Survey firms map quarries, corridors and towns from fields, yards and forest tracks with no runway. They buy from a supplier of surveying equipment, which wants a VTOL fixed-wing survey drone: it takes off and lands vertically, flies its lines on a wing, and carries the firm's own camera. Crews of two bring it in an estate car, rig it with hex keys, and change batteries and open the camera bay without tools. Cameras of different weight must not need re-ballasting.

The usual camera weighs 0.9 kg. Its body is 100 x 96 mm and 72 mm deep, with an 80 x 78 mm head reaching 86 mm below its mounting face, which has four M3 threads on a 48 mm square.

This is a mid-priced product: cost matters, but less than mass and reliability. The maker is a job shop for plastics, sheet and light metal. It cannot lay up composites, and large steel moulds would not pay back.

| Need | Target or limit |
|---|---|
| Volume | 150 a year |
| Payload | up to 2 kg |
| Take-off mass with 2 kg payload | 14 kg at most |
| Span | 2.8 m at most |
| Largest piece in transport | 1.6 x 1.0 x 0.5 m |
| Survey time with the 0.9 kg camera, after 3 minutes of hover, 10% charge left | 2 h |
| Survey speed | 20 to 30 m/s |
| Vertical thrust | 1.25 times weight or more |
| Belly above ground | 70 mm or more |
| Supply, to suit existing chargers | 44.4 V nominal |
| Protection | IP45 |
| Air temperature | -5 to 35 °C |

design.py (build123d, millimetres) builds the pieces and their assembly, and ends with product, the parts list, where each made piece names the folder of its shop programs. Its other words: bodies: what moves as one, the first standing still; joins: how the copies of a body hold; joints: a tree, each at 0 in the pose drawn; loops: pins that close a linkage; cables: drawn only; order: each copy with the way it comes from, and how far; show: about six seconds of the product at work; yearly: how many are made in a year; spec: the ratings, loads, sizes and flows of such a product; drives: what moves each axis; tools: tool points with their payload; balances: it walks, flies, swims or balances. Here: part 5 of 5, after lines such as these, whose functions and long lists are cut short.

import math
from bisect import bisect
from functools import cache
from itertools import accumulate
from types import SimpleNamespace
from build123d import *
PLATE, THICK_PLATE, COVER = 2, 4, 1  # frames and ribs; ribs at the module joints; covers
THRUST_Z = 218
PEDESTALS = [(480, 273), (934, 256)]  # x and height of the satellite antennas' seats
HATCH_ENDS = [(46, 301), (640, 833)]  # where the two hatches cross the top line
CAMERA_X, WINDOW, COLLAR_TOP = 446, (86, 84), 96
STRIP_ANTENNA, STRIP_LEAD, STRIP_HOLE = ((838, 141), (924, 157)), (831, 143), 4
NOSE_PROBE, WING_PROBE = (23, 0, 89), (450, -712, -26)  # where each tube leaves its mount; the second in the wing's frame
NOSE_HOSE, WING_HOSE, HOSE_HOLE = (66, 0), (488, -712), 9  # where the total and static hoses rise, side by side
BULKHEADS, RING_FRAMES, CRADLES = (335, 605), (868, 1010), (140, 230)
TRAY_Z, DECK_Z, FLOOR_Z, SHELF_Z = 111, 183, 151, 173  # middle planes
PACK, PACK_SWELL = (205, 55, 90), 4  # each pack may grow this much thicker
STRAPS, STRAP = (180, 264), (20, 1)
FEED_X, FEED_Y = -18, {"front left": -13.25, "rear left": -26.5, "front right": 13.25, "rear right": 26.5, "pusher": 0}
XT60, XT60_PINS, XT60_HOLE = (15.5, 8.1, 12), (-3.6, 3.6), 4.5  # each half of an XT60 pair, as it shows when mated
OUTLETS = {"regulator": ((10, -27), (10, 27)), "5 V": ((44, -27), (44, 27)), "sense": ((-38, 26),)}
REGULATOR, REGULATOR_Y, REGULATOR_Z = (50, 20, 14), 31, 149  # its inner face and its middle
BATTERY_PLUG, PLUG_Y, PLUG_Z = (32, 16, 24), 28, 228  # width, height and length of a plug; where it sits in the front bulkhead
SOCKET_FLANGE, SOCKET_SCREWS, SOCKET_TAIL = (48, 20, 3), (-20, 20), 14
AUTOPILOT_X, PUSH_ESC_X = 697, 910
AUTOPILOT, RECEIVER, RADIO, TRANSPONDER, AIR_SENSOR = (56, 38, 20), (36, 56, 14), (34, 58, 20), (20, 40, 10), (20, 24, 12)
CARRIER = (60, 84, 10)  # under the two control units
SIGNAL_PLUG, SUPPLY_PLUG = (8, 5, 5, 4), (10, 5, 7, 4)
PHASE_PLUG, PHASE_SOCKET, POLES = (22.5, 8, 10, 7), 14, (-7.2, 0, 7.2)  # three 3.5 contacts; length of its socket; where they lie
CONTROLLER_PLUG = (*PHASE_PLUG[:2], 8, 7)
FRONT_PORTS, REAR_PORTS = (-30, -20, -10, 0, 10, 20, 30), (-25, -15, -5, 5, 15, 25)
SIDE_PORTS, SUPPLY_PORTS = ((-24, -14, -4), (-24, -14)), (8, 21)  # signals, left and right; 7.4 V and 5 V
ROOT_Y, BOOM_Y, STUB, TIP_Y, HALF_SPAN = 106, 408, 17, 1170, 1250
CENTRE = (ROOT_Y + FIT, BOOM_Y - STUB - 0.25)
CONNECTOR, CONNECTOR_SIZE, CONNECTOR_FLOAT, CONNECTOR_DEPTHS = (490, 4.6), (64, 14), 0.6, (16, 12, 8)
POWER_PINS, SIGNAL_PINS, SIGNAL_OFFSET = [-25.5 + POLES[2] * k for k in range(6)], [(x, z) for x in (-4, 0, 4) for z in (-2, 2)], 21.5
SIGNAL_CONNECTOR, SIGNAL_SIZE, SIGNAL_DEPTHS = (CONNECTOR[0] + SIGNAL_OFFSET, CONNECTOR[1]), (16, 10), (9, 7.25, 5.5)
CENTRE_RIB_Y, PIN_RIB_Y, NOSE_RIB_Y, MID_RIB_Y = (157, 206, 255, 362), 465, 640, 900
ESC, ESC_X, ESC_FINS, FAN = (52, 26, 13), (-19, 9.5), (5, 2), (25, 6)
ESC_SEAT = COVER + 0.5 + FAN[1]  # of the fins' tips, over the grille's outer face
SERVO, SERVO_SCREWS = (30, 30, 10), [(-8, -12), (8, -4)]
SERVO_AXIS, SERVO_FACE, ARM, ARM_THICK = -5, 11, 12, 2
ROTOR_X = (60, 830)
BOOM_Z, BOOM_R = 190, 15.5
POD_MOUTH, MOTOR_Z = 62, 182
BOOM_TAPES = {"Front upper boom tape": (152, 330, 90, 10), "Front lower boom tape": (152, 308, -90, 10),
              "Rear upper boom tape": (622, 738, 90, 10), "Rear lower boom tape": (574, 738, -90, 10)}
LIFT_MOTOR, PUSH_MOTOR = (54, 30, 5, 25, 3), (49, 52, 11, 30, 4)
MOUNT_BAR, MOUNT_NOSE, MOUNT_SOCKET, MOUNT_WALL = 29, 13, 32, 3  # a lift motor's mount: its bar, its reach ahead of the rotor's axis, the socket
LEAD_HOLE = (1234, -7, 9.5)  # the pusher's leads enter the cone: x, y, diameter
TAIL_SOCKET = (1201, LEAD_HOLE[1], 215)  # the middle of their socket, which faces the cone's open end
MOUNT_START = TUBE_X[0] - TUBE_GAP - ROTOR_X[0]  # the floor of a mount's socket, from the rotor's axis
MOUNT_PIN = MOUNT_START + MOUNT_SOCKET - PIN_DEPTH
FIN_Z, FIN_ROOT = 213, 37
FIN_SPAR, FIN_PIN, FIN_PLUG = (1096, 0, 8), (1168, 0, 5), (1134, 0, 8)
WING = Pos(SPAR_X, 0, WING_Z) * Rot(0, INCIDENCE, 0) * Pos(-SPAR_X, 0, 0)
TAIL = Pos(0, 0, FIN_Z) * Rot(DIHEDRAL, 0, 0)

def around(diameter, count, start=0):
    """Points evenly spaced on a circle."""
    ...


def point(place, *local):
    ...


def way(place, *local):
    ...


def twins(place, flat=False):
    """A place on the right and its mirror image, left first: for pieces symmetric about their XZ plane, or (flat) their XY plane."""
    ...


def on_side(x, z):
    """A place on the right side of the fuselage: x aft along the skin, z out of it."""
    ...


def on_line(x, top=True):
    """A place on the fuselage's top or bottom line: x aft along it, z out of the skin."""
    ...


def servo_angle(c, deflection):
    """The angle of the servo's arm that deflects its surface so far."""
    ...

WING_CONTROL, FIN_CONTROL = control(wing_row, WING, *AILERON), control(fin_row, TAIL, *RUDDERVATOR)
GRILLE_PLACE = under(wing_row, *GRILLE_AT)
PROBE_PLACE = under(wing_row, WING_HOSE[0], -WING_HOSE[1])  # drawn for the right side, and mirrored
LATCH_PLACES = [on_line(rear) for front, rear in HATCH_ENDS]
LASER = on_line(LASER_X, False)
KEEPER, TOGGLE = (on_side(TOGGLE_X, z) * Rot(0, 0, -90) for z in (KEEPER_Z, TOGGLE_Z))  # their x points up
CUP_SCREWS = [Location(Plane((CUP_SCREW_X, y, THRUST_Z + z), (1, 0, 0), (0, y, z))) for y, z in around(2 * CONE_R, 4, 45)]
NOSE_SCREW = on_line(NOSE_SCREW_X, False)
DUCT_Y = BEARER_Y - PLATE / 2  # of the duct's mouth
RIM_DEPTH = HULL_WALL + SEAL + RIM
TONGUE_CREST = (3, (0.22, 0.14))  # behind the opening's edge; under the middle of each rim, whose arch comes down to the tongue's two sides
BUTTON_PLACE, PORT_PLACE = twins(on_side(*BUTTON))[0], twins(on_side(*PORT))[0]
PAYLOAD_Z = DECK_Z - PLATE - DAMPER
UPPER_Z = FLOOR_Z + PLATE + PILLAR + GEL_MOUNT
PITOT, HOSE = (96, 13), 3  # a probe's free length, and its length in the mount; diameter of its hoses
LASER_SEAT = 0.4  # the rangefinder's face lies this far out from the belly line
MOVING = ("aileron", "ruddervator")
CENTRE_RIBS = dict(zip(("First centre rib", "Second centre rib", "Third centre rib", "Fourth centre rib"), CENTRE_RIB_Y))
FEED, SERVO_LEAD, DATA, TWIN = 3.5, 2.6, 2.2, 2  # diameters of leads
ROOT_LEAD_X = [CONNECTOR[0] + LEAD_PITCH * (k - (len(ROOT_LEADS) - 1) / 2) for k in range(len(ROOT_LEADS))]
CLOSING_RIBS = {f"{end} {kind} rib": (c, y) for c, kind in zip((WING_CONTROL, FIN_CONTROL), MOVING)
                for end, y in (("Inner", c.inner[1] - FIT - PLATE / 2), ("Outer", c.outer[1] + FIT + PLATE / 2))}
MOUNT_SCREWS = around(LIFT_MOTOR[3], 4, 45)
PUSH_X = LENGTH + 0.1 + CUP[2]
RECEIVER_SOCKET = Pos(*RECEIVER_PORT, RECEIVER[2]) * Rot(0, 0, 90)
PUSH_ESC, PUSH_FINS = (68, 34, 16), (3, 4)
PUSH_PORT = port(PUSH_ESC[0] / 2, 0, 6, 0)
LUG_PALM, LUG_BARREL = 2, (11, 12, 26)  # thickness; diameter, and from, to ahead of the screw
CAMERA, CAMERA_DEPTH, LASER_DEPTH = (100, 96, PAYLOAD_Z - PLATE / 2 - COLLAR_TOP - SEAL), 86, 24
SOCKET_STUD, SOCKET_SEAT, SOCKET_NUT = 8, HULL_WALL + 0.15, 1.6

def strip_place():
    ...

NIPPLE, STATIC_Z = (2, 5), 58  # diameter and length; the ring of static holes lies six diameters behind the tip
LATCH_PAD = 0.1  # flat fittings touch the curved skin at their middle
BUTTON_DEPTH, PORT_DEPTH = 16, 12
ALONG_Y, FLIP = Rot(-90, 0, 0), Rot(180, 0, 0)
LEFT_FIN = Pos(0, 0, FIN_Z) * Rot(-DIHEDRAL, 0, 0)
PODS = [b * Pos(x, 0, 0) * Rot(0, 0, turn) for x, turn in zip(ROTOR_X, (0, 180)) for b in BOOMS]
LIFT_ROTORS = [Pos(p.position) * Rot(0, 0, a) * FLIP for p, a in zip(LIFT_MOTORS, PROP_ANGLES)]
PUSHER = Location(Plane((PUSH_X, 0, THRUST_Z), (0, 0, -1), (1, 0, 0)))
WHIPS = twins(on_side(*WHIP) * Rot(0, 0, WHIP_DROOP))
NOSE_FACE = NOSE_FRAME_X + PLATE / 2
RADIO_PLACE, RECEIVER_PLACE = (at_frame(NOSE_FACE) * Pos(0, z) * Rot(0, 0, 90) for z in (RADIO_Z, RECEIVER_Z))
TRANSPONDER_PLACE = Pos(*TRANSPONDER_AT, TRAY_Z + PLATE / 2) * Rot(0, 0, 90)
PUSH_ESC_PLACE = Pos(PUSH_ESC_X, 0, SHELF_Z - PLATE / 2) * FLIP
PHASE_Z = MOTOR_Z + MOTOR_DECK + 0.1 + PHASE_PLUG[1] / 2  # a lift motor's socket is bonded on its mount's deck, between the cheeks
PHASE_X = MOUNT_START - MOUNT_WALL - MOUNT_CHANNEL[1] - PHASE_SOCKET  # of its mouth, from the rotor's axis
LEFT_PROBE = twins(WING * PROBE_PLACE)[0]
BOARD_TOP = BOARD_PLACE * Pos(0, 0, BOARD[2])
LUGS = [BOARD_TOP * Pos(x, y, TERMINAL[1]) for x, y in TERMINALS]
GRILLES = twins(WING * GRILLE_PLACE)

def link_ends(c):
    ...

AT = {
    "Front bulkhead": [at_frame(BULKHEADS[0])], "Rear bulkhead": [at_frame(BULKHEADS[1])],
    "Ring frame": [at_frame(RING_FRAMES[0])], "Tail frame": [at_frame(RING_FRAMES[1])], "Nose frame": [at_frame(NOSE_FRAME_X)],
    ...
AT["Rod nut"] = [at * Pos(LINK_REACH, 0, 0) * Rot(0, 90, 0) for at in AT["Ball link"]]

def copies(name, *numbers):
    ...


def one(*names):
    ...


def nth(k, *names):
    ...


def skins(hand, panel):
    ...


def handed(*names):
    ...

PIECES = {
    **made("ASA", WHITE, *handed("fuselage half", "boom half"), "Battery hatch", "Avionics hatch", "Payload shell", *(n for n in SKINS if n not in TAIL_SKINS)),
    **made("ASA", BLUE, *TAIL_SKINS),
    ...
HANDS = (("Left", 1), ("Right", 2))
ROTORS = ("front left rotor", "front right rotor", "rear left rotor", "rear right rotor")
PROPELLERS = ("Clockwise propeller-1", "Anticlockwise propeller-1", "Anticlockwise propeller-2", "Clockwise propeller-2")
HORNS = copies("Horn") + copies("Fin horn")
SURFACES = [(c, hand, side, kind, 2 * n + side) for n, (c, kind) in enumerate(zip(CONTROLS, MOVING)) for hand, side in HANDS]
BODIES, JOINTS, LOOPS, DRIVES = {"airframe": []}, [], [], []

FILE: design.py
def hinge(name, on, place, **more):
    JOINTS.append({"name": name, "type": "hinge", "on": on, "moves": name, "at": list(place.position), "axis": list(way(place, 0, 0, 1)), **more})


for k, (name, rotor) in enumerate(zip(ROTORS, LIFT_ROTORS), 1):
    BODIES[name] = [*nth(k, "Lift bell", "Prop adapter", "Lift washer", "Lift nut"), PROPELLERS[k - 1], *copies("Adapter screw", *range(3 * k - 2, 3 * k + 1))]
    hinge(name, "airframe", rotor * FLIP)
    DRIVES.append({"joint": name, "by": [f"Lift stator-{k}", f"Lift bell-{k}"], "rated": 0.9, "peak": 1.6, "speed": 8500 * 6})
BODIES["pusher"] = [*one("Pusher bell", "Spinner back plate", "Pusher propeller", "Pusher washer", "Pusher nut", "Spinner", "Spinner screw"),
                    *copies("Adapter screw", 13, 14, 15)]
hinge("pusher", "airframe", PUSHER * FLIP)
DRIVES.append({"joint": "pusher", "by": ["Pusher stator-1", "Pusher bell-1"], "rated": 0.9, "peak": 2, "speed": 7500 * 6})
for c, hand, side, kind, k in SURFACES:
    name = f"{hand.lower()} {kind}"
    axis, shaft, arm_pin, horn_pin = (twins(c.frame * p, flat=True)[side - 1] for p in (c.hinge * ALONG_Y, c.shaft * ALONG_Y, *link_ends(c)))
    BODIES[name] = [*skins(hand, kind), f"{kind.capitalize()} spar-{side}", HORNS[k - 1], f"Horn screw-{k}", f"Horn nut-{k}", f"Link ball-{2 * k}"]
    BODIES[f"{name} servo"] = [f"Servo output-{k}", f"Arm screw-{k}", f"Link ball-{2 * k - 1}"]
    BODIES[f"{name} rod"] = [f"{kind.capitalize()} rod-{side}", *copies("Ball link", 2 * k - 1, 2 * k), *copies("Rod nut", 2 * k - 1, 2 * k)]
    hinge(f"{name} servo", "airframe", shaft, range=[servo_angle(c, s * c.travel) for s in (-1, 1)])
    hinge(f"{name} rod", f"{name} servo", arm_pin)
    hinge(name, "airframe", axis, range=[-c.travel, c.travel], flexes=f"{kind.capitalize()} hinge-{side}")
    LOOPS.append({"between": [f"{name} rod", name], "at": list(horn_pin.position), "axis": list(way(horn_pin, 0, 0, 1))})
    DRIVES.append({"joint": f"{name} servo", "by": [f"Servo case-{k}", f"Servo output-{k}"], "rated": 0.6, "peak": 1, "speed": 400})

# ---------------------------------------------------------------- joins
# Glue is epoxy, but for the tapes, webs and stringers that run along an ASA skin: they lie in elastic polyurethane adhesive, with a fillet on each side
JOINS = []


def join(how, these, those):
    JOINS.extend([a, b, how] for a in these for b in those)


HALVES = one(*handed("fuselage half"))
FRAMES = one("Nose frame", "Front bulkhead", "Rear bulkhead", "Ring frame", "Tail frame", "Socket frame", "Front cradle", "Rear cradle", "Battery tray",
             "Avionics floor")
RIMS, SEAM_TAPES = one("Battery rim", "Avionics rim"), one("Nose tape", "Back tape", "Upper longeron", "Lower longeron")
BLOCKS, SPARS = one("Fin spar block", "Fin pin block"), one("Main spar", "Rear spar")
join("glue", HALVES[:1], HALVES[1:])
join("glue", HALVES, FRAMES + RIMS + BLOCKS + SEAM_TAPES + one("Nose probe mount", "Rangefinder bezel", "Lower fin", "Tail ring"))
join("glue", one("Tail ring"), copies("Cone sleeve", 1, 2, 3, 4))
join("glue", one(*handed("payload rail")), one("Payload seal"))
join("glue", one("Rear bulkhead"), one("Avionics floor"))
join("glue", one("Socket frame"), ["Phase socket-5"])
join("glue", one("Battery stop"), ["Battery pad-1"])
join("glue", one("Front bulkhead"), ["Battery pad-2"])
join("solder", one("Power board"), copies("Feed socket") + copies("Pack terminal"))
join("glue", one("Lower fin"), one("Fin pad"))
join("glue", HALVES[:1], one("Grommet"))
join("glue", one("Battery tray"), one("Front cradle", "Rear cradle", "Front bulkhead") + copies("Battery stop"))
join("glue", copies("Wing bearer"), one("Front bulkhead", "Rear bulkhead", "Payload deck") + SPARS)
join("glue", one("Camera collar"), one("Payload shell", "Camera seal"))
join("glue", one("Battery tray"), one("Air data sensor", "Transponder receiver"))
join("glue", one("Nose frame"), one("Radio", "Satellite receiver") + copies("Regulator"))
join("glue", one("Avionics tray"), one("Autopilot carrier"))
join("glue", one("Controller shelf"), one("Pusher controller"))
join("tie", copies("Battery strap"), copies("Battery pack"))
join("glue", copies("Battery strap"), one("Battery tray"))
for k, bay in enumerate(("Battery", "Avionics"), 1):
    join("glue", one(f"{bay} rim"), [f"{bay} seal-1", f"Latch case-{k}"])
    join("glue", one(f"{bay} hatch"), one(f"{bay} spine"))
    join("press", nth(k, "Latch lever"), nth(k, "Latch bolt"))
join("glue", one("Nose probe mount"), one("Pitot tube"))
join("glue", one("Wing probe mount"), ["Pitot tube-2", "Probe plate-1"])
join("glue", ["Air data sensor-2"], one("Probe plate"))
join("glue", one("Left outer lower skin"), one("Probe frame"))
AILERON_RIBS, RUDDERVATOR_RIBS = ([n for n in CLOSING_RIBS if kind in n] for kind in MOVING)
for hand, k in HANDS:
    for panel, parts in (("centre", nth(k, "Centre root rib", "Centre end rib", *CENTRE_RIBS) + one(f"{hand} centre nose tape", f"{hand} root fairing")),
                         ("fin", nth(k, "Fin root rib", "Fin rib", "Ruddervator web", "Fin nose tape", *RUDDERVATOR_RIBS)),
                         ("aileron", nth(k, "Aileron spar", "Horn")), ("ruddervator", nth(k, "Ruddervator spar", "Fin horn")),
                         ("outer", nth(k, "Outer root rib", "Pin rib", "Nose rib", "Middle rib", "Spar rib", "Main web", "Aileron web", "Inner stringer",
                                       "Outer stringer", *AILERON_RIBS) + one(f"{hand} wing tip", f"{hand} outer nose tape"))):
        lower, upper = skins(hand, panel)
        join("glue", [lower], [upper])
        join("glue", [lower, upper], parts)
    join("glue", skins(hand, "centre")[:1], one(f"{hand} grille frame"))
    join("glue", nth(k, "Grille"), nth(k, "Grille gauze"))
    join("glue", nth(k, "Centre root rib"), SPARS + one(f"{hand} root fairing"))
    join("press", one(f"{hand} root seal"), one(f"{hand} root fairing"))
    join("glue", nth(k, "Centre end rib"), nth(k, "Lock block", "Nut plate", "Module socket"))
    join("glue", skins(hand, "outer")[:1], [f"{hand} aileron servo frame-1", f"Aileron hinge-{k}"])
    join("glue", nth(k, "Outer root rib", "Pin rib"), nth(k, "Wing sleeve", "Wing lock pin", "Rear pin"))
    join("glue", nth(k, "Wing joiner"), nth(k, "Wing sleeve", "Outer spar"))
    join("glue", nth(k, "Spar rib"), nth(k, "Main web"))
    join("glue", nth(k, "Wing sleeve"), nth(k, "Main web"))
    join("press", nth(k, "Blanking plug"), skins(hand, "centre")[1:])
    join("glue", nth(k, "Outer root rib"), nth(k, "Wing plug"))
    join("glue", skins(hand, "fin")[:1], [f"{hand} fin servo frame-1", f"Ruddervator hinge-{k}"])
    join("glue", nth(k, "Fin root rib"), nth(k, "Fin spar", "Fin pin", "Fin plug"))
    join("glue", nth(k, "Fin rib"), nth(k, "Fin spar"))
    join("glue", one(f"{hand} fuselage half"), one(f"{hand} root fairing", f"{hand} fin cuff", f"{hand} payload rail", f"{hand} strip antenna",
                                                   f"{hand} tail gauze", f"{hand} belly gauze", f"{hand} longeron"))
    join("press", one(f"{hand} fuselage half"), nth(k, "Lead grommet"))
    join("glue", one(f"{hand} fin cuff"), nth(k, "Fin socket"))
    join("glue", skins(hand, "aileron")[:1], nth(k, "Aileron hinge"))
    join("glue", skins(hand, "ruddervator")[:1], nth(k, "Ruddervator hinge"))
    join("glue", nth(k, "Horn"), nth(k, "Aileron spar"))
    shell = nth(k, *handed("boom half"))
    join("glue", shell[:1], shell[1:])
    join("glue", shell, [*nth(k, "Boom saddle", "Motor mount", "Leg core", "Leg pad", *BOOM_TAPES), f"Motor mount-{k + 2}"])
    join("glue", nth(k, "Boom tube"), [*nth(k, "Boom saddle", "Motor mount", "Leg core"), f"Motor mount-{k + 2}"])
    join("glue", nth(k, "Boom saddle"), nth(k, "Module plug", "Socket plate") + copies("Boom sleeve", 2 * k - 1, 2 * k))
    join("glue", nth(k, "Socket plate"), nth(k, "Wing socket"))
    for n, held in enumerate((f"Motor mount-{k}", f"Boom saddle-{k}", f"Motor mount-{k + 2}"), 3 * k - 2):
        join("glue", [held, f"Boom tube-{k}"], [f"Cross pin-{n}"])
    for n in (k, k + 2):
        join("glue", nth(n, "Motor mount"), nth(n, "Phase socket"))
    for n, (u, v) in enumerate(2 * MOUNT_SCREWS):
        join("press", [shell[v > 0]], [f"Blanking plug-{8 * k - 5 + n}"])

# ---------------------------------------------------------------- order of assembly
X, Y, Z = Vector(1, 0, 0), Vector(0, 1, 0), Vector(0, 0, 1)


def put(names, source=None, travel=40, **more):
    return {"put": names, **({"from": list(source), "travel": travel} if source is not None else {}), **more}


def singly(names, source, travel=40):
    return [put([n], source, travel) for n in names]


def driven(name, *numbers, travel=20):
    """Screws and nuts, each along its own axis."""
    return [put([f"{name}-{k}"], way(AT[name][k - 1], 0, 0, 1), travel) for k in numbers or range(1, len(AT[name]) + 1)]


def group(name, *parts):
    return {"group": name, "steps": [step for part in parts for step in (part if isinstance(part, list) else [part])]}


def out(place):
    return way(place, 0, 0, 1)


def linkage(c, hand, side, kind, k):
    """Hinges a surface, and fits its servo and pushrod."""
    hinge_place, plate, link = (twins(c.frame * p)[side - 1] for p in (c.hinge * Rot(0, 0, c.skew), c.plate, link_ends(c)[0]))
    name, cover = f"{hand.lower()} {kind}", f"{'Aileron' if kind == 'aileron' else 'Fin'} servo plate-{side}"
    lower, upper = skins(hand, kind)
    return [group(name, put([lower]), put([HORNS[k - 1]], way(twins(c.frame * c.horn)[side - 1], 0.42, 0, 1)),
                  singly([f"{kind.capitalize()} spar-{side}", upper], out(hinge_place))),
            put([f"@{name}"], way(hinge_place, 1, 0, 0), 80),
            group(f"{name} servo", put([cover]), put([f"Servo case-{k}", f"Servo output-{k}"], out(plate)), driven("Servo screw", 2 * k - 1, 2 * k)),
            put([f"@{name} servo"], -out(plate)), *driven("Plate screw", *range(4 * k - 3, 4 * k + 1)),
            group(f"{name} rod", put([f"{kind.capitalize()} rod-{side}"]),
                  [put(nth(n, *parts), way(link, s, 0, 0)) for parts in (["Rod nut"], ["Ball link", "Link ball"]) for n, s in ((2 * k - 1, -1), (2 * k, 1))]),
            put([f"@{name} rod"], out(link), 12), *driven("Arm screw", k, travel=12), *driven("Horn screw", k, travel=12), *driven("Horn nut", k, travel=8)]


def rotor_steps(k):
    """While the motor hangs under the pod on its leads, their plug goes up through the mouth, over the deck's nose and into its socket."""
    path = [way(PODS[k - 1], *move) for move in ((-PHASE_X - PHASE_PLUG[3] - MOUNT_NOSE - 0.5, 0, 0), (0, 0, -13.5), (24, 0, 0), (0, 0, -50))]
    return [put([f"Phase plug-{k}"], path=[list(move) for move in path]),
            put([f"Lift stator-{k}", f"Lift bell-{k}", *copies("Lift bearing", 2 * k - 1, 2 * k)], -Z, 50),
            *driven("Lift motor screw", *range(4 * k - 3, 4 * k + 1), travel=40),
            put([f"Prop adapter-{k}"], -Z), *driven("Adapter screw", *range(3 * k - 2, 3 * k + 1), travel=30)]


def module_steps(hand, k):
    """Builds one side's centre panel, boom, outer wing and fin aside. Master jigs hold the ribs, tubes and pins of each joint while the glue sets."""
    s, side, up = 2 * k - 3, hand.lower(), out(WING)
    fin = LEFT_FIN if k == 1 else TAIL
    span, grille = way(fin, 0, s, 0), GRILLES[k - 1]
    shell = nth(k, *handed("boom half"))
    return [
        group(f"{side} end rib", put(nth(k, "Centre end rib")), singly(nth(k, "Lock block", "Nut plate"), Y * -s), put(nth(k, "Module socket"), Y * s)),
        group(f"{side} controllers", put(nth(k, "Controller cradle")),
              *[[put([*nth(n, "Lift controller", "Controller fan"), *copies("Controller plug", 2 * n - 1, 2 * n)], out(grille)),
                 *driven("Controller screw", *range(4 * n - 3, 4 * n + 1))] for n in (k, k + 2)]),
        group(f"{side} grille", put(nth(k, "Grille")), put(nth(k, "Grille gauze"), out(grille))),
        # The harness is drawn in by the grille's window, its small plugs first, and goes on through the duct as the panel slides home
        group(f"{side} centre panel", put(skins(hand, "centre")[:1]),
              singly([*one(f"{hand} grille frame", f"{hand} centre nose tape"), *nth(k, "Centre root rib", *CENTRE_RIBS), f"@{side} end rib",
                      skins(hand, "centre")[1]], up),
              put([f"@{side} controllers"], -out(grille)), put([f"@{side} grille"], -out(grille)),
              driven("Grille screw", *range(4 * k - 3, 4 * k + 1))),
        put([f"@{side} centre panel"], Y * s, 360),
        put(one(f"{hand} root seal"), path=[[0, -24 * s, 0], [0, 0, -22], [-40, 0, 0], [0, 0, -140]]),
        # The phase leads are pulled from each mount's socket through tube and saddle, and their contacts snap into the plug before it is bonded
        group(f"{side} boom frame", put(nth(k, "Boom saddle")), put(nth(k, "Boom tube"), -X, 420), put(nth(k, "Leg core"), -X, 320),
              put(nth(k, "Motor mount"), -X, 100), put([f"Motor mount-{k + 2}"], X, 100), driven("Cross pin", *range(3 * k - 2, 3 * k + 1), travel=40),
              singly(copies("Phase socket", k, k + 2), Z), singly(copies("Boom sleeve", 2 * k - 1, 2 * k) + nth(k, "Socket plate", "Wing socket"), Y * s),
              put(nth(k, "Module plug"), Y * -s)),
        group(f"{side} boom", put(shell[:1]), singly([*nth(k, *BOOM_TAPES), f"@{side} boom frame", shell[1]], Y, 60),
              put(nth(k, "Leg pad"), -Z), rotor_steps(k), rotor_steps(k + 2), driven("Blanking plug", *range(8 * k - 5, 8 * k + 3))),
        put([f"@{side} boom"], Y * s, 60), *driven("Boom screw", 2 * k - 1, 2 * k, travel=50),
        # The lock pin is bonded in a jig that turns its cross hole upright, as is the fin's spar
        group(f"{side} wing root", put(nth(k, "Wing sleeve")), singly(nth(k, "Pin rib"), Y * -s, 60), singly(nth(k, "Outer root rib"), Y * -s),
              put(nth(k, "Wing joiner"), Y * -s, 220),
              singly(nth(k, "Wing lock pin", "Rear pin", "Wing plug"), Y * -s, 70), singly(nth(k, "Outer spar", "Spar rib"), Y * s, 120)),
        *([group("wing probe", put(one("Wing probe mount")), put(["Pitot tube-2"], -way(WING, 1, 0, 0)),
                 singly(["Probe plate-1", "Air data sensor-2"], out(LEFT_PROBE)))] if k == 1 else []),
        group(f"{side} outer wing", put(skins(hand, "outer")[:1]),
              singly([*one(f"{hand} aileron servo frame", f"{hand} outer nose tape", *["Probe frame"] * (k == 1)), f"Aileron hinge-{k}", f"@{side} wing root",
                      *nth(k, "Main web", "Aileron web", "Nose rib", "Middle rib", "Inner stringer", "Outer stringer", *AILERON_RIBS), skins(hand, "outer")[1]], up),
              put(one(f"{hand} wing tip"), Y * s), [put(["@wing probe"], -out(LEFT_PROBE)), *driven("Probe screw")] if k == 1 else [],
              linkage(*SURFACES[k - 1])),
        put([f"@{side} outer wing"], Y * s, 240), *driven("Lock screw", k, travel=30), *driven("Blanking plug", k),
        group(f"{side} fin root", put(nth(k, "Fin spar")), put(nth(k, "Fin root rib"), -span, 50), put(nth(k, "Fin rib"), span),
              singly(nth(k, "Fin pin", "Fin plug"), -span)),
        group(f"{side} fin", put(skins(hand, "fin")[:1]),
              singly([f"{hand} fin servo frame-1", *nth(k, "Ruddervator hinge", "Fin nose tape"), f"@{side} fin root",
                      *nth(k, "Ruddervator web", *RUDDERVATOR_RIBS), skins(hand, "fin")[1]], out(fin)),
              linkage(*SURFACES[k + 1])),
        put([f"@{side} fin"], span, 50), *driven("Lock screw", k + 2, travel=40)]


def hatch_steps(k, bay):
    front, back = on_line(HATCH_ENDS[k - 1][0]), way(LATCH_PLACES[k - 1], 5, 0, 0)
    crest = point(front, TONGUE_CREST[0], 0, -RIM_DEPTH - TONGUE_CREST[1][k - 1])
    return [group(f"{bay.lower()} hatch", put(one(f"{bay} hatch")), put(one(f"{bay} spine"), -Z)),
            put([f"@{bay.lower()} hatch"], turn={"at": list(crest), "axis": [0, -1, 0], "angle": 5}, path=[list(way(front, 6.5, 0, -0.3)), [10, 0, 80]],
                aside={n: list(back) for n in nth(k, "Latch bolt", "Latch lever")})]


ORDER = [
    group("floor", put(one("Avionics floor")),
          singly(copies("Pillar") + copies("Board spacer") + copies("Shelf post"), Z),
          driven("Stud nut", *range(5, 15))),

    group("centre frame", put(one("Payload deck")), singly(copies("Damper"), -Z), driven("Stud nut", 1, 2, 3, 4), singly(copies("Wing bearer"), Z),
          put(one("Front bulkhead"), -X), put(one("Rear bulkhead"), X), singly(copies("Battery socket"), X), driven("Flange screw"), driven("Flange nut"),
          put(one("Battery tray"), -X), put(["@floor"], X),
          singly(one("Front cradle", "Rear cradle"), -Z), singly(one("Battery stop", "Air data sensor", "Transponder receiver"), Z), driven("Battery pad")),
    group("socket frame", put(one("Socket frame")), put(["Phase socket-5"], X)),
    *[group(f"{bay.lower()} rim", put(one(f"{bay} rim")), put([f"Latch case-{k}", f"Latch bolt-{k}"], -out(LATCH_PLACES[k - 1])))
      for k, bay in enumerate(("Battery", "Avionics"), 1)],
    group("left half", put(HALVES[:1]), singly(one("Left payload rail", "Left longeron", "Left tail gauze", "Left belly gauze"), Y),
          put(one("Arming button"), out(BUTTON_PLACE)),
          put(one("Button nut"), -out(BUTTON_PLACE)), put(one("Antenna socket"), -out(WHIPS[0])),
          driven("Antenna nut", 1), put(one("Whip antenna"), out(WHIPS[0]))),
    put(HALVES[1:]), put(["Antenna socket-2"], -out(WHIPS[1]), 100), *driven("Antenna nut", 2), put(["Whip antenna-2"], out(WHIPS[1])),
    *singly([*SEAM_TAPES, *one("Right longeron", "Right payload rail", "Right belly gauze", "Right tail gauze"), "@battery rim", "@avionics rim",
             "@centre frame", "@socket frame", *one("Nose frame", "Ring frame", "Tail frame", "Tail ring"), *BLOCKS, *copies("Antenna socket", 3, 4)], -Y, 220),
    put(["@left half"], -Y, 220), *driven("Antenna nut", 3, 4),
    *singly(["Satellite antenna-1", "Satellite antenna-2", "Battery seal-1", "Avionics seal-1"], Z, 80), *singly(one("Lower fin", "Fin pad", "Grommet"), -Z),
    put(one("Payload seal"), -Z, 120),
    *[put([f"Latch lever-{k}"], out(p)) for k, p in enumerate(LATCH_PLACES, 1)],
    *[put(one(f"{hand} root fairing"), Y * (2 * k - 3), 60) for hand, k in HANDS],
    *[put([n], out(AT["Fin connector"][k - 1])) for hand, k in HANDS for n in (f"{hand} fin cuff-1", f"Fin socket-{k}")],
    *[put(one(f"{hand} strip antenna"), out(twins(strip_place()[0])[k - 1])) for hand, k in HANDS], *driven("Lead grommet"),
    group("shelf", put(one("Controller shelf")), put(one("Pusher controller", "Pusher controller plug"), -Z)),
    put(["@shelf"], path=[[-12, 0, 0], [0, 0, 24], [-125, 0, 0], [0, 0, 100]]),
    *driven("Tray screw", 13, 14, travel=110),
    group("nose probe", put(one("Nose probe mount")), put(one("Pitot tube"), -X)), put(["@nose probe"], -Z), *driven("Nose screw"),
    put(one("Nose nut"), path=[list(out(NOSE_SCREW) * -5), [-28, 0, 4], [0, 0, 60], [30, 0, 0], [0, 0, 110]]),
    put(one("Satellite receiver"), path=[[10, 0, 0], [0, 0, 14], [30, 0, 0], [0, 0, 120]]),
    *[put([unit], path=[[40, 0, 0], [0, 0, 120]]) for unit in copies("Regulator") + one("Radio", "Receiver plug")],
    group("rangefinder", put(one("Rangefinder bezel")), put(one("Rangefinder"), -out(LASER)), driven("Rangefinder screw")),
    put(["@rangefinder"], out(LASER), 50),
    group("power board", put(one("Power board")), singly(copies("Pack terminal"), Z),
          [put(nth(k, "Feed socket", "Feed plug"), Z) for k in range(1, len(FEED_Y) + 1)]),
    put(["@power board"], Z, 130), *driven("Tray screw", 9, 10, 11, 12, travel=130),
    *[put([lug], path=[[0, 0, 1], [8, 0, 5], [0, 0, 110]]) for lug in copies("Cable lug", 1, 2)], *driven("Lug screw", travel=110),
    group("pusher drive", put(one("Pusher mount")), put(["Pusher stator-1", "Pusher bell-1", *copies("Pusher bearing")], X),
          driven("Pusher motor screw", travel=40),
          put(one("Spinner back plate"), X), driven("Adapter screw", 13, 14, 15)),
    # The motor's three contacts pass the grommet one by one and snap into their plug, which goes in through the tail ring; a release tool undoes this
    put(["Phase plug-5"], X, 70),
    put(["@pusher drive"], X), *[put([n], out(p), 15) for k, p in enumerate(CUP_SCREWS, 1) for n in nth(k, "Cone sleeve", "Cone screw")],
    *singly(SPARS, Y, 860), *module_steps(*HANDS[0]), *module_steps(*HANDS[1]),
    # The controllers' feeds are plugged into the board before the avionics go in over it
    *singly(copies("Gel mount"), Z, 100),
    group("avionics", put(one("Avionics tray")), put(one("Autopilot carrier") + copies("Autopilot"), Z)),
    put(["@avionics"], Z, 100), *driven("Tray screw", 5, 6, 7, 8, travel=100),
    *[put([plug], path=[list(out(at) * 4.5), [0, 0, 8], list(out(at) * -2.2), [0, 0, 60]])
      for name in ("Signal plug", "Supply plug") for plug, at in zip(copies(name), AT[name])],
    group("payload", put(one("Payload plate")), put(one("Camera"), -Z), driven("Camera screw")), put(["@payload"], -Z, 120),
    *driven("Tray screw", 1, 2, 3, 4, travel=110),
    *[put([f"Keeper-{k}"], out(p)) for k, p in enumerate(twins(KEEPER), 1)], *driven("Keeper screw"),
    group("payload shell", put(one("Payload shell")), singly(one("Camera collar", "Camera seal"), Z), put(one("Data socket"), out(PORT_PLACE)),
          put(one("Socket nut"), -out(PORT_PLACE)),
          [put([f"Toggle latch-{k}"], out(p)) for k, p in enumerate(twins(TOGGLE), 1)], driven("Latch screw"), driven("Latch nut")),
    put(["@payload shell"], -Z, 120), *[put([f"Latch loop-{k}"], way(p, 0.1, 0, 1)) for k, p in enumerate(twins(KEEPER), 1)],
    # A pack goes in tail first, and is laid down between its pads
    *[put([pack], turn={"at": [380, 0, 200], "axis": [0, 1, 0], "angle": 20}, path=[[-20, 0, 8], [-30, 0, 14], [0, 0, 130]])
      for pack in copies("Battery pack")],
    *[put([strap], in_place="tied") for strap in copies("Battery strap")],
    *[put([plug], path=[[-40, 0, 0], [0, 0, 60]]) for plug in copies("Battery plug")],
    *hatch_steps(1, "Battery"), *hatch_steps(2, "Avionics"),
    *[step for k in range(1, 5) for step in singly([PROPELLERS[k - 1], f"Lift washer-{k}", f"Lift nut-{k}"], -Z, 30)],
    *singly(one("Pusher propeller", "Pusher washer", "Pusher nut", "Spinner", "Spinner screw"), X),
]

# ---------------------------------------------------------------- cables and hoses
# 44.4 V: two 6S packs in series, each with its protection, a 250 A fuse and a 250 A anti-spark plug that isolates it.
#   It carries 55 A in hover, 64 A in transition and 9 A in cruise; for seconds, 172 A at full thrust and 230 A with all five motors at their peak.
#   It reaches the power board by 6 AWG and M6 lugs, and goes on by XT60 plugs and 14 AWG to four lift controllers (60 A) and the pusher's (80 A).
#   Three phases run from each controller's plug to a 60 A socket at its motor, whose own leads end in a keyed plug. Those of the lift motors pass
#   the 45 A contacts of their boom's blind-mate plug, with 22 A in hover. No motor has a brake or an encoder.
#   Each lift controller feeds its own fan (5 V, 0.1 A), which sheds 0.3 W/K: with 15 W of loss it reaches 75 C in five minutes of hover on a 35 C day
#   behind bare slots, and more behind the gauze.
#   The board's clamp holds surges under 88 V, and all that hangs behind its fuses is rated for 100 V.
# 5 V, 1 A, twice: two converters on the power board, each with its fuse and its lead to the flight controller's carrier, feed one control unit each (0.7 A).
# 7.4 V, 12 A, twice: two regulators, each with its 5 A fuse on the board and its lead to the carrier. Either alone carries all four servos at stall (2.5 A each)
#   and the carrier's own 5 V for arbiter, receivers and sensors (0.6 A). The carrier fuses each servo's three-core lead.
# 12 V, 3 A, twice: from the left regulator to the radio, and from the right one to the camera.
# Every command, sensor and supply lead ends in a keyed plug on the carrier. Both control units read all inputs, and its arbiter gives all outputs to whichever is sound.
#   It commands each controller by a twin lead, and reads the board's shunt. Its data leads feed the satellite and transponder receivers,
#   two air data sensors and the rangefinder. The arming button opens a gate behind the arbiter that cuts all five commands, as does a disarm by radio.
# Each air data sensor reads its probe's total pressure against the same probe's static pressure, by two hoses that are sealed into the mount.
# The leads of the units in the nose run in two laced looms, outside the packs, and are tied to skin, bulkheads and deck. The radio's coax is low-loss.
# The small plugs at the signal leads' far ends, and the spare length that lets a cover or a unit be drawn out, are not drawn
CABLES = []
MAIN, PHASE, PUSH_PHASE, RAIL, RADIO_COAX, COAX, PIGTAIL = 8.5, 2.8, 3.5, 3, 2.8, 1.8, 1.2  # diameters
SUPPLY, COMMAND, SENSOR, SERVO_CORES = "red black", "white black", "red black grey", "brown red orange"
BEND = 3.2  # radius, in diameters
POLE = 8  # half the pitch of a battery plug's contacts


def cable(d, colours, *corners):
    """Straight runs from corner to corner, joined by arcs. With two or three colours it is so many cores, which together are d across."""
    corners, colours = [Vector(c) for c in corners], colours.split()
    core = round(d / (1, 2, 2.2)[len(colours) - 1], 1)
    radius = BEND * d
    runs = [(b - a).normalized() for a, b in zip(corners, corners[1:])]
    points = [(corners[0], runs[0])]
    for p, u, v in zip(corners[1:], runs, runs[1:]):
        half = math.radians(u.get_angle(v)) / 2
        back, rise = radius * math.tan(half), radius * (1 / math.cos(half) - 1)
        points += [(p - u * back, u), *([(p + (v - u).normalized() * rise, (u + v).normalized())] if half > 0.4 else []), (p + v * back, v)]
    points.append((corners[-1], runs[-1]))
    for colour, spot in zip(colours, around(d - core, len(colours))):
        off, course = way(Location(Plane((0, 0, 0), z_dir=runs[0])), *spot, 0), []
        for p, u in points:
            off = (off - u * off.dot(u)).normalized() * off.length if off.length else off
            course.append(["airframe", list(p + off), list(u)])
        CABLES.append({"d": core, "finish": f"{colour} rubber", "through": course})


def on_board(spot, z=0.0):
    return point(BOARD_TOP, *spot, z)


def arch(a, b, z):
    """Corners up from a, across at height z, and up to b."""
    a, b = Vector(a), Vector(b)
    return a, (a.X, a.Y, z), (b.X, b.Y, z), b


def in_wing(s, *corners):
    return [point(WING, x, s * y, z) for x, y, z in corners]


# The backs of the carrier's plugs
UNIT_FRONT, UNIT_REAR = (AUTOPILOT_X + s * (CARRIER[0] / 2 + SIGNAL_PLUG[2]) for s in (-1, 1))
UNIT_Z = UPPER_Z + (PLATE + CARRIER[2]) / 2
# The corners of a loom's lowest inner lane, from the nose to the avionics bay; the pitch of its two columns, and of its rows
LOOM, LOOM_PITCH = [(108, 62, 154), (BULKHEADS[0], 64, 165), (522, 64, 165), (560, 25, 165), (612, 25, 165), (650, 46, 165)], (4, 3.3)
PLUG_FRONT, PLUG_REAR = BULKHEADS[0] - PLATE / 2 - BATTERY_PLUG[2], BULKHEADS[0] + PLATE / 2 + SOCKET_TAIL
ESC_END, ESC_Z = ESC[0] / 2 + CONTROLLER_PLUG[2], ESC_SEAT + ESC[2] - CONTROLLER_PLUG[1] / 2  # on a grille, the backs of the controllers' plugs
PUSH_IN, PUSH_OUT, PUSH_Z = PUSH_ESC_X - PUSH_ESC[0] / 2, PUSH_ESC_X + PUSH_ESC[0] / 2 + CONTROLLER_PLUG[2], point(PUSH_ESC_PLACE * PUSH_PORT, 0, 0, 0).Z
CONTACT_Z, MAIN_Z, FEED_Z, SIGNAL_Z = CONNECTOR[1], 194, (196, 200), 226  # heights of the runs: in the wing, over the deck, over the board, over the feeds
SOCKET_BACK, PLUG_BACK = CENTRE[1] - CONNECTOR_DEPTHS[0], CENTRE[1] + CONNECTOR_DEPTHS[1]  # of a boom's connector
TUBE_RUN_Z, BEHIND_ESC = BOOM_Z - 5.5, 519.5  # the phases run under the cross pins; the outer wing's leads pass behind the rear controller
PACK_TOP, CAMERA_REAR = TRAY_Z + PLATE / 2 + PACK[2], CAMERA_X + CAMERA[0] / 2


def from_front(y):
    """The first corners of a lead that rises from a front plug of the carrier."""
    return (UNIT_FRONT, y, UNIT_Z), (UNIT_FRONT - 8, y, UNIT_Z), (630, y, SIGNAL_Z)


def loom(s, n):
    """The corners of one lane in the left (s -1) or right loom."""
    return [Vector(x, s * (y + LOOM_PITCH[0] * (n % 2)), z + LOOM_PITCH[1] * (n // 2)) for x, y, z in LOOM]


def off_unit(place, size, x, y):
    """The first two corners of a lead from the lid of a unit in the nose."""
    return [point(place, x, y, size[2] + ahead) for ahead in (0, 8)]


def off_regulator(s, z, ahead=8):
    """The same from a regulator's rear side, so far over its middle."""
    return [Vector(NOSE_FACE + REGULATOR[1] + u, s * (REGULATOR_Y + REGULATOR[2] / 2), REGULATOR_Z + z) for u in (0, ahead)]


def to_rear(s, n, y):
    """The corners of a lead that runs down a lane, round the pillars and up to a rear plug of the carrier."""
    lane, x = loom(s, n), UNIT_REAR + 16
    return *lane, (x, lane[-1].Y, lane[-1].Z), *((x, y, z) for z in (lane[-1].Z, UNIT_Z)), (UNIT_REAR, y, UNIT_Z)


def from_side(s, n):
    """The first corners of a lead from a side plug, which turns forward outside those ahead of it."""
    x, back = AUTOPILOT_X + SIDE_PORTS[s > 0][n], CARRIER[1] / 2 + SIGNAL_PLUG[2]
    lane = s * (back + 8 + 3.5 * n)
    return (x, s * back, UNIT_Z), (x, lane, UNIT_Z), (645, lane, UNIT_Z)


def through_root(s, slot, y, z):
    """Corners of a lead that comes forward at y and z, and turns out through its hole in the root seal and the duct."""
    x = ROOT_LEAD_X[slot]
    return (point(WING, x, 0, CONTACT_Z).X, y, z), *in_wing(s, (x, DUCT_Y - 6, CONTACT_Z), (x, CENTRE[0] + 8, CONTACT_Z))


def at_controller(s, x, end):
    """The two corners of a lead that lands on a lift controller's inboard (end -1) or outboard plug, the nearer first."""
    return in_wing(s, *[point(GRILLE_PLACE, x, end * (ESC_END + ahead), ESC_Z) for ahead in (0, 4)])


def into_controller(s, x):
    lane = point(GRILLE_PLACE, x, 0, ESC_Z).X
    return *in_wing(s, (lane, CENTRE_RIB_Y[2] - 5, CONTACT_Z)), *at_controller(s, x, -1)[::-1]


def from_feed_plug(name, n, layer):
    """The first two corners of a controller's plus (n 0) or minus feed."""
    start = on_board((FEED_X + XT60_PINS[n], FEED_Y[name]), 2 * XT60[2])
    return start, Vector(start.X, start.Y, FEED_Z[layer])


def to_outer_wing(s, d, colours, start, slot, row, *end):
    """A lead in three lengths, on the upper (row 1) or lower signal contacts: to the centre wing's socket, across the saddle, and on from the outer wing's plug."""
    x, z, joint = SIGNAL_CONNECTOR[0], CONTACT_Z + row * SIGNAL_PINS[-1][1], BOOM_Y + STUB
    cable(d, colours, *start, *through_root(s, slot, *start[-1][1:]),
          *in_wing(s, (BEHIND_ESC, CENTRE_RIB_Y[2] - 5, z), (BEHIND_ESC, SOCKET_BACK - 24, z), (x, SOCKET_BACK - 4, z), (x, SOCKET_BACK, z)))
    cable(d, colours, *in_wing(s, (x, PLUG_BACK, z), (x, joint - SIGNAL_DEPTHS[0], z)))
    cable(d, colours, *in_wing(s, (x, joint + SIGNAL_DEPTHS[1], z), (x, 490, z), *end))


def into_servo(c, x):
    return [tuple(point(c.servo, x, SERVO_FACE - SERVO[1] - ahead, COVER + SERVO[2] / 2)) for ahead in (9, 0)]


# Series link
cable(MAIN, "black", *[(x, y * (PLUG_Y + POLE), PLUG_Z) for x, y in ((PLUG_REAR, -1), (PLUG_REAR + 28, -1), (PLUG_REAR + 28, 1), (PLUG_REAR, 1))])
for (hand, k), lug, colour in zip(HANDS, LUGS, ("red", "black")):
    s = 2 * k - 3
    for y, core in ((s * PLUG_Y - POLE, "black"), (s * PLUG_Y + POLE, "red")):
        cable(MAIN, core, (STRAPS[1] + 16, y, PACK_TOP), (STRAPS[1] + 29, y, PLUG_Z), (PLUG_FRONT, y, PLUG_Z))
    y, barrel = s * (PLUG_Y - POLE), point(lug, -LUG_BARREL[2], 0, LUG_BARREL[0] / 2)
    cable(MAIN, colour, (PLUG_REAR, y, PLUG_Z), (366, y, PLUG_Z), (386, y, MAIN_Z), (470, barrel.Y, MAIN_Z), (608, barrel.Y, MAIN_Z), barrel - X * 11, barrel)

    # Lift drives: feeds, command, and phases in three lengths
    for n, end in enumerate(("front", "rear")):
        for layer, core in enumerate(("red", "black")):
            start, corner = from_feed_plug(f"{end} {hand.lower()}", layer, layer)
            y, z = start.Y, corner.Z
            cable(FEED, core, start, corner, (650, y, z), (618, y, z + 8), *through_root(s, 3 * n + 2 * layer, y, z + 8),
                  *into_controller(s, ESC_X[n] + POLES[2 * layer]))
        y = s * FRONT_PORTS[4 + n]
        cable(TWIN, COMMAND, *from_front(y), *through_root(s, 3 * n + 1, y, SIGNAL_Z), *into_controller(s, ESC_X[n]))

        def in_pod(*corners):
            return [(ROTOR_X[n] + (1 - 2 * n) * u, s * (BOOM_Y + v), z) for u, v, z in corners]

        for core, pole, shift, pin in zip(("black", "yellow", "red"), POLES, (-3.1, 0, 3.1), POWER_PINS[3 * n:]):
            x, lane, back = CONNECTOR[0] + pin, 2.5 + shift, PHASE_X + PHASE_SOCKET
            cable(PHASE, core, *at_controller(s, ESC_X[n] + pole, 1), *in_wing(s, (x, SOCKET_BACK - 4, CONTACT_Z), (x, SOCKET_BACK, CONTACT_Z)))
            start, corner = in_wing(s, (x, PLUG_BACK, CONTACT_Z), (x, PLUG_BACK + 11, CONTACT_Z))
            cable(PHASE, core, start, corner, (corner.X, s * (BOOM_Y + lane), TUBE_RUN_Z),
                  *in_pod((MOUNT_PIN - 2, lane, TUBE_RUN_Z), (MOUNT_START + 2, pole, PHASE_Z), (back, pole, PHASE_Z)))
            # The motor's own leads loop round the deck's nose, and let it out of the pod while they are plugged in
            base, nose, back = MOTOR_Z - LIFT_MOTOR[2] / 2, 4 - LIFT_MOTOR[0] / 2, PHASE_X - PHASE_PLUG[2]
            turn, top = nose - BEND * PHASE - 0.1, base + 2 * BEND * PHASE + 0.1
            cable(PHASE, core, *in_pod((nose, shift, base), (turn, shift, base), (turn, shift, top), (-16, shift, top), (0, shift, PHASE_Z),
                                       (back - 12, shift, PHASE_Z), (back - 2.5, pole, PHASE_Z), (back, pole, PHASE_Z)))

    # Servos
    to_outer_wing(s, SERVO_LEAD, SERVO_CORES, from_front(s * FRONT_PORTS[-1]), 6, 1, (505, 690, 4), (505, 724, 4), *into_servo(WING_CONTROL, 10))
    fin, x, y = LEFT_FIN if k == 1 else TAIL, FIN_PLUG[0], s * REAR_PORTS[-1]
    cable(SERVO_LEAD, SERVO_CORES, (UNIT_REAR, y, UNIT_Z), (UNIT_REAR + 6, y, UNIT_Z), (UNIT_REAR + 22, s * 33, UNIT_Z), (840, s * 33, UNIT_Z),
          (1070, s * 13, 208), (1110, s * 11, 208), point(fin, x, s * 10, 0), point(fin, x, s * (FIN_ROOT - SIGNAL_DEPTHS[0]), 0))
    cable(SERVO_LEAD, SERVO_CORES, *[point(fin, u, s * v, w) for u, v, w in ((x, FIN_ROOT + SIGNAL_DEPTHS[1], 0), (x, 56, 0), *into_servo(FIN_CONTROL, -4))])

    # The pusher's feed; a regulator's feed, its 7.4 V, and one 5 V rail
    start, corner = from_feed_plug("pusher", k - 1, 2 - k)
    cable(FEED, colour, start, corner, (785, 0, corner.Z), (826, s * 10, 184), (852, s * 8, PUSH_Z), (PUSH_IN, s * 8, PUSH_Z))
    back = s * (CARRIER[1] / 2 + SUPPLY_PLUG[2])
    lane, (servo_rail, logic_rail), spot = back + 10 * s, (AUTOPILOT_X + u for u in SUPPLY_PORTS), OUTLETS["5 V"][k - 1]
    feed, rail, outlet = loom(s, 6), loom(s, 3), on_board(OUTLETS["regulator"][k - 1])
    cable(RAIL, SUPPLY, *off_regulator(s, 12), *feed, feed[-1] + X * 24, (706, s * 36, 182), (outlet.X, outlet.Y, 182), outlet)
    cable(RAIL, SUPPLY, *off_regulator(s, 2), *rail, (servo_rail, lane, rail[-1].Z), (servo_rail, lane, UNIT_Z), (servo_rail, back, UNIT_Z))
    cable(RAIL, SUPPLY, *arch(on_board(spot), (logic_rail, lane, UNIT_Z), 186.5), (logic_rail, back, UNIT_Z))

    # The antennas of radio and transponder receiver
    cable(RADIO_COAX, "brown", *off_unit(RADIO_PLACE, RADIO, 13, s * -25), *loom(s, 7), *[point(WHIPS[k - 1], 0, 0, -u) for u in (21, SOCKET_SEAT + 6)])
    strip, hole = twins(strip_place()[0])[k - 1], twins(on_side(*STRIP_LEAD))[k - 1]
    cable(PIGTAIL, "black", point(strip, -strip_place()[1] / 2, 0, 2.6), point(hole, 0, 0, 3), point(hole, 0, 0, -7), (800, s * 20, 141), (632, s * 20, 141),
          (632, s * 20, LOOM[-1][2]), *loom(s, 0)[-2::-1], *off_unit(TRANSPONDER_PLACE, TRANSPONDER, s * 6, -6)[::-1])

# Pusher: command, and the three phases in two lengths. The motor's own leave the cone below and loop up to it
cable(TWIN, COMMAND, *[(x, REAR_PORTS[3], UNIT_Z) for x in (UNIT_REAR, 800)], (830, 0, 200), (858, 0, PUSH_Z), (PUSH_IN, 0, PUSH_Z))
x, y, z = TAIL_SOCKET
for pole, (v, u) in zip(POLES, around(1.2 * PUSH_PHASE, 3, 180)):
    back, hole = x - PHASE_SOCKET / 2, (LEAD_HOLE[0] - u, y + v)
    cable(PUSH_PHASE, "black", (PUSH_OUT, pole, PUSH_Z), (PUSH_OUT + 10, pole, PUSH_Z), (1020, pole / 1.8 - 3, 192), (1130, pole / 1.8 - 3, 203),
          (1172, y + pole, 208), (back - 4, y + pole, z), (back, y + pole, z))
    cable(PUSH_PHASE, "black", (x + PHASE_SOCKET / 2 + PHASE_PLUG[2], y + pole, z), (hole[0], y + pole, z), (*hole, 200.5), (*hole, 180 - u),
          *[(PUSH_X + 6.5 + u, y + v, high) for high in (180 - u, THRUST_Z - PUSH_MOTOR[0] / 2 + 4)])

# 12 V from the regulators
inlet = point(RADIO_PLACE, -6, 8, RADIO[2])
cable(RAIL, SUPPLY, *off_regulator(-1, 21, 10), inlet + X * 10, inlet)
cable(RAIL, SUPPLY, *off_regulator(1, -8), *loom(1, 1)[:3], (LOOM[2][0], 38, 140), (CAMERA_REAR, 38, 140))

# Sensors, camera, radio and arming button
plug, corner = from_side(1, 1)[:2]
cable(DATA, SENSOR, *arch(on_board(OUTLETS["sense"][0]), corner, 187), plug)
top = point(LASER, 0, 0, LASER_SEAT - LASER_DEPTH)
cable(DATA, SENSOR, top, (top.X, FRONT_PORTS[3], UNIT_Z), (UNIT_FRONT, FRONT_PORTS[3], UNIT_Z))
cable(DATA, SENSOR, *off_unit(RECEIVER_PLACE * RECEIVER_SOCKET, SIGNAL_PLUG, 0, 0), *to_rear(-1, 2, REAR_PORTS[2]))
cable(DATA, SENSOR, *off_unit(TRANSPONDER_PLACE, TRANSPONDER, 0, 8), *to_rear(1, 2, REAR_PORTS[4]))
cable(DATA, SENSOR, *from_side(1, 0), (612, 40, 216), (570, 20, 216), (570, 20, 150), (CAMERA_REAR, 20, 150))
cable(DATA, SENSOR, point(PORT_PLACE, 0, 0, LATCH_PAD - PORT_DEPTH), point(PORT_PLACE, 0, 0, -22), (545, -36, 136), (CAMERA_REAR, -36, 136))
cable(DATA, SENSOR, *from_side(-1, 2), (612, -42, 202), (578, -38, 196), (578, -38, 168), (570, -66, 168),
      point(BUTTON_PLACE, 0, 0, -24), point(BUTTON_PLACE, 0, 0, -BUTTON_DEPTH))
cable(DATA, SENSOR, *off_unit(RADIO_PLACE, RADIO, -14, 20), *to_rear(-1, 4, REAR_PORTS[1]))
(front, front_z), (rear, rear_z) = [(x, z - SOCKET_SEAT - 6) for x, z in PEDESTALS]
cable(COAX, "brown", *off_unit(RECEIVER_PLACE, RECEIVER, -4, 20), *loom(-1, 1)[:2], (376, -76, LOOM[1][2]), (384, -76, 212), (396, -48, 212), (420, -20, 240),
      (front, 0, 240), (front, 0, front_z))
cable(COAX, "brown", *off_unit(RECEIVER_PLACE, RECEIVER, -4, -20), *loom(1, 4), loom(1, 4)[-1] + X * 130, (850, 20, 205), (rear, 0, 224), (rear, 0, rear_z))

# Air data: silicone hoses for total and static pressure from each probe to its sensor, and the sensors' leads
SENSOR_LEAD_X = WING_HOSE[0] + 7
nose, wing = point(AT["Air data sensor"][0], 0, 0, AIR_SENSOR[2] / 2), PROBE_PLACE * Pos(0, 0, COVER)
for y, colour in ((-HOSE / 2, "white"), (HOSE / 2, "blue")):
    cable(HOSE, colour, (NOSE_PROBE[0] + PITOT[1] + NIPPLE[1], y, NOSE_PROBE[2]), (NOSE_HOSE[0], y, NOSE_PROBE[2]), (NOSE_HOSE[0], y, nose.Z),
          nose + (-AIR_SENSOR[0] / 2, y, 0))
    cable(HOSE, colour, *in_wing(-1, *[(x, y - WING_HOSE[1], z) for x, z in
                                       ((WING_PROBE[0] + PITOT[1] + NIPPLE[1], WING_PROBE[2]), (WING_HOSE[0], WING_PROBE[2]), (WING_HOSE[0], wing.position.Z))]))
cable(DATA, SENSOR, nose - Y * AIR_SENSOR[1] / 2, nose - Y * 30, (108, -64, 146), (500, -64, 146), (564, -34, 160), (564, -34, 215), (612, -40, 213),
      *from_side(-1, 1)[::-1])
to_outer_wing(-1, DATA, SENSOR, (*from_side(-1, 0), (612, -38, SIGNAL_Z)), 7, -1,
              *[(SENSOR_LEAD_X, -WING_HOSE[1] - AIR_SENSOR[0] / 2 - ahead, wing.position.Z + AIR_SENSOR[2] / 2) for ahead in (20, 0)])


def hover(turns):
    return {name: 360 * turns * hand for name, hand in zip(ROTORS, (-1, 1, 1, -1))}


def steer(roll, pitch, yaw):
    """Servo angles for commands from -1 to 1."""
    return {f"{hand.lower()} {kind} servo": servo_angle(c, 0.95 * c.travel * share)
            for (c, hand, side, kind, k), share in zip(SURFACES, (roll, -roll, pitch + yaw, pitch - yaw))}


product = {
    "name": "INS250 VTOL fixed-wing survey drone",
    "yearly": 150,
    "pieces": PIECES, "bodies": BODIES, "joins": JOINS, "joints": JOINTS, "loops": LOOPS, "drives": DRIVES, "cables": CABLES, "order": ORDER,
    "tools": [{"on": "Payload plate-1", "at": [CAMERA_X, 0, PAYLOAD_Z], "payload_kg": 2}],
    "balances": True,
    "show": [{"move": hover(4), "seconds": 1.5, "steady": True},
             {"move": {**hover(8), "pusher": 1080, **steer(0, -1, 0)}, "seconds": 1.5, "steady": True},
             {"move": {"pusher": 2160, **steer(1, 0, 1)}, "seconds": 1, "steady": True},
             {"move": {"pusher": 3240, **steer(-1, 0, -1)}, "seconds": 1, "steady": True},
             {"move": {**hover(12), **steer(0, 0, 0)}, "seconds": 1.5, "steady": True}],
    # Formed shells are heavier than laid-up ones: with camera and harness it weighs 14.1 kg, and with the full payload 15.2
    "spec": {"size": [None, 2 * HALF_SPAN, None], "grams": 12960, "volts": 44.4, "ip": 45,
             "loads": [{"on": "Lift stator-1", "newtons": 52, "way": [0, 0, 1]}, {"on": "Pusher stator-1", "newtons": 82, "way": [-1, 0, 0]}]},  # full thrust
}
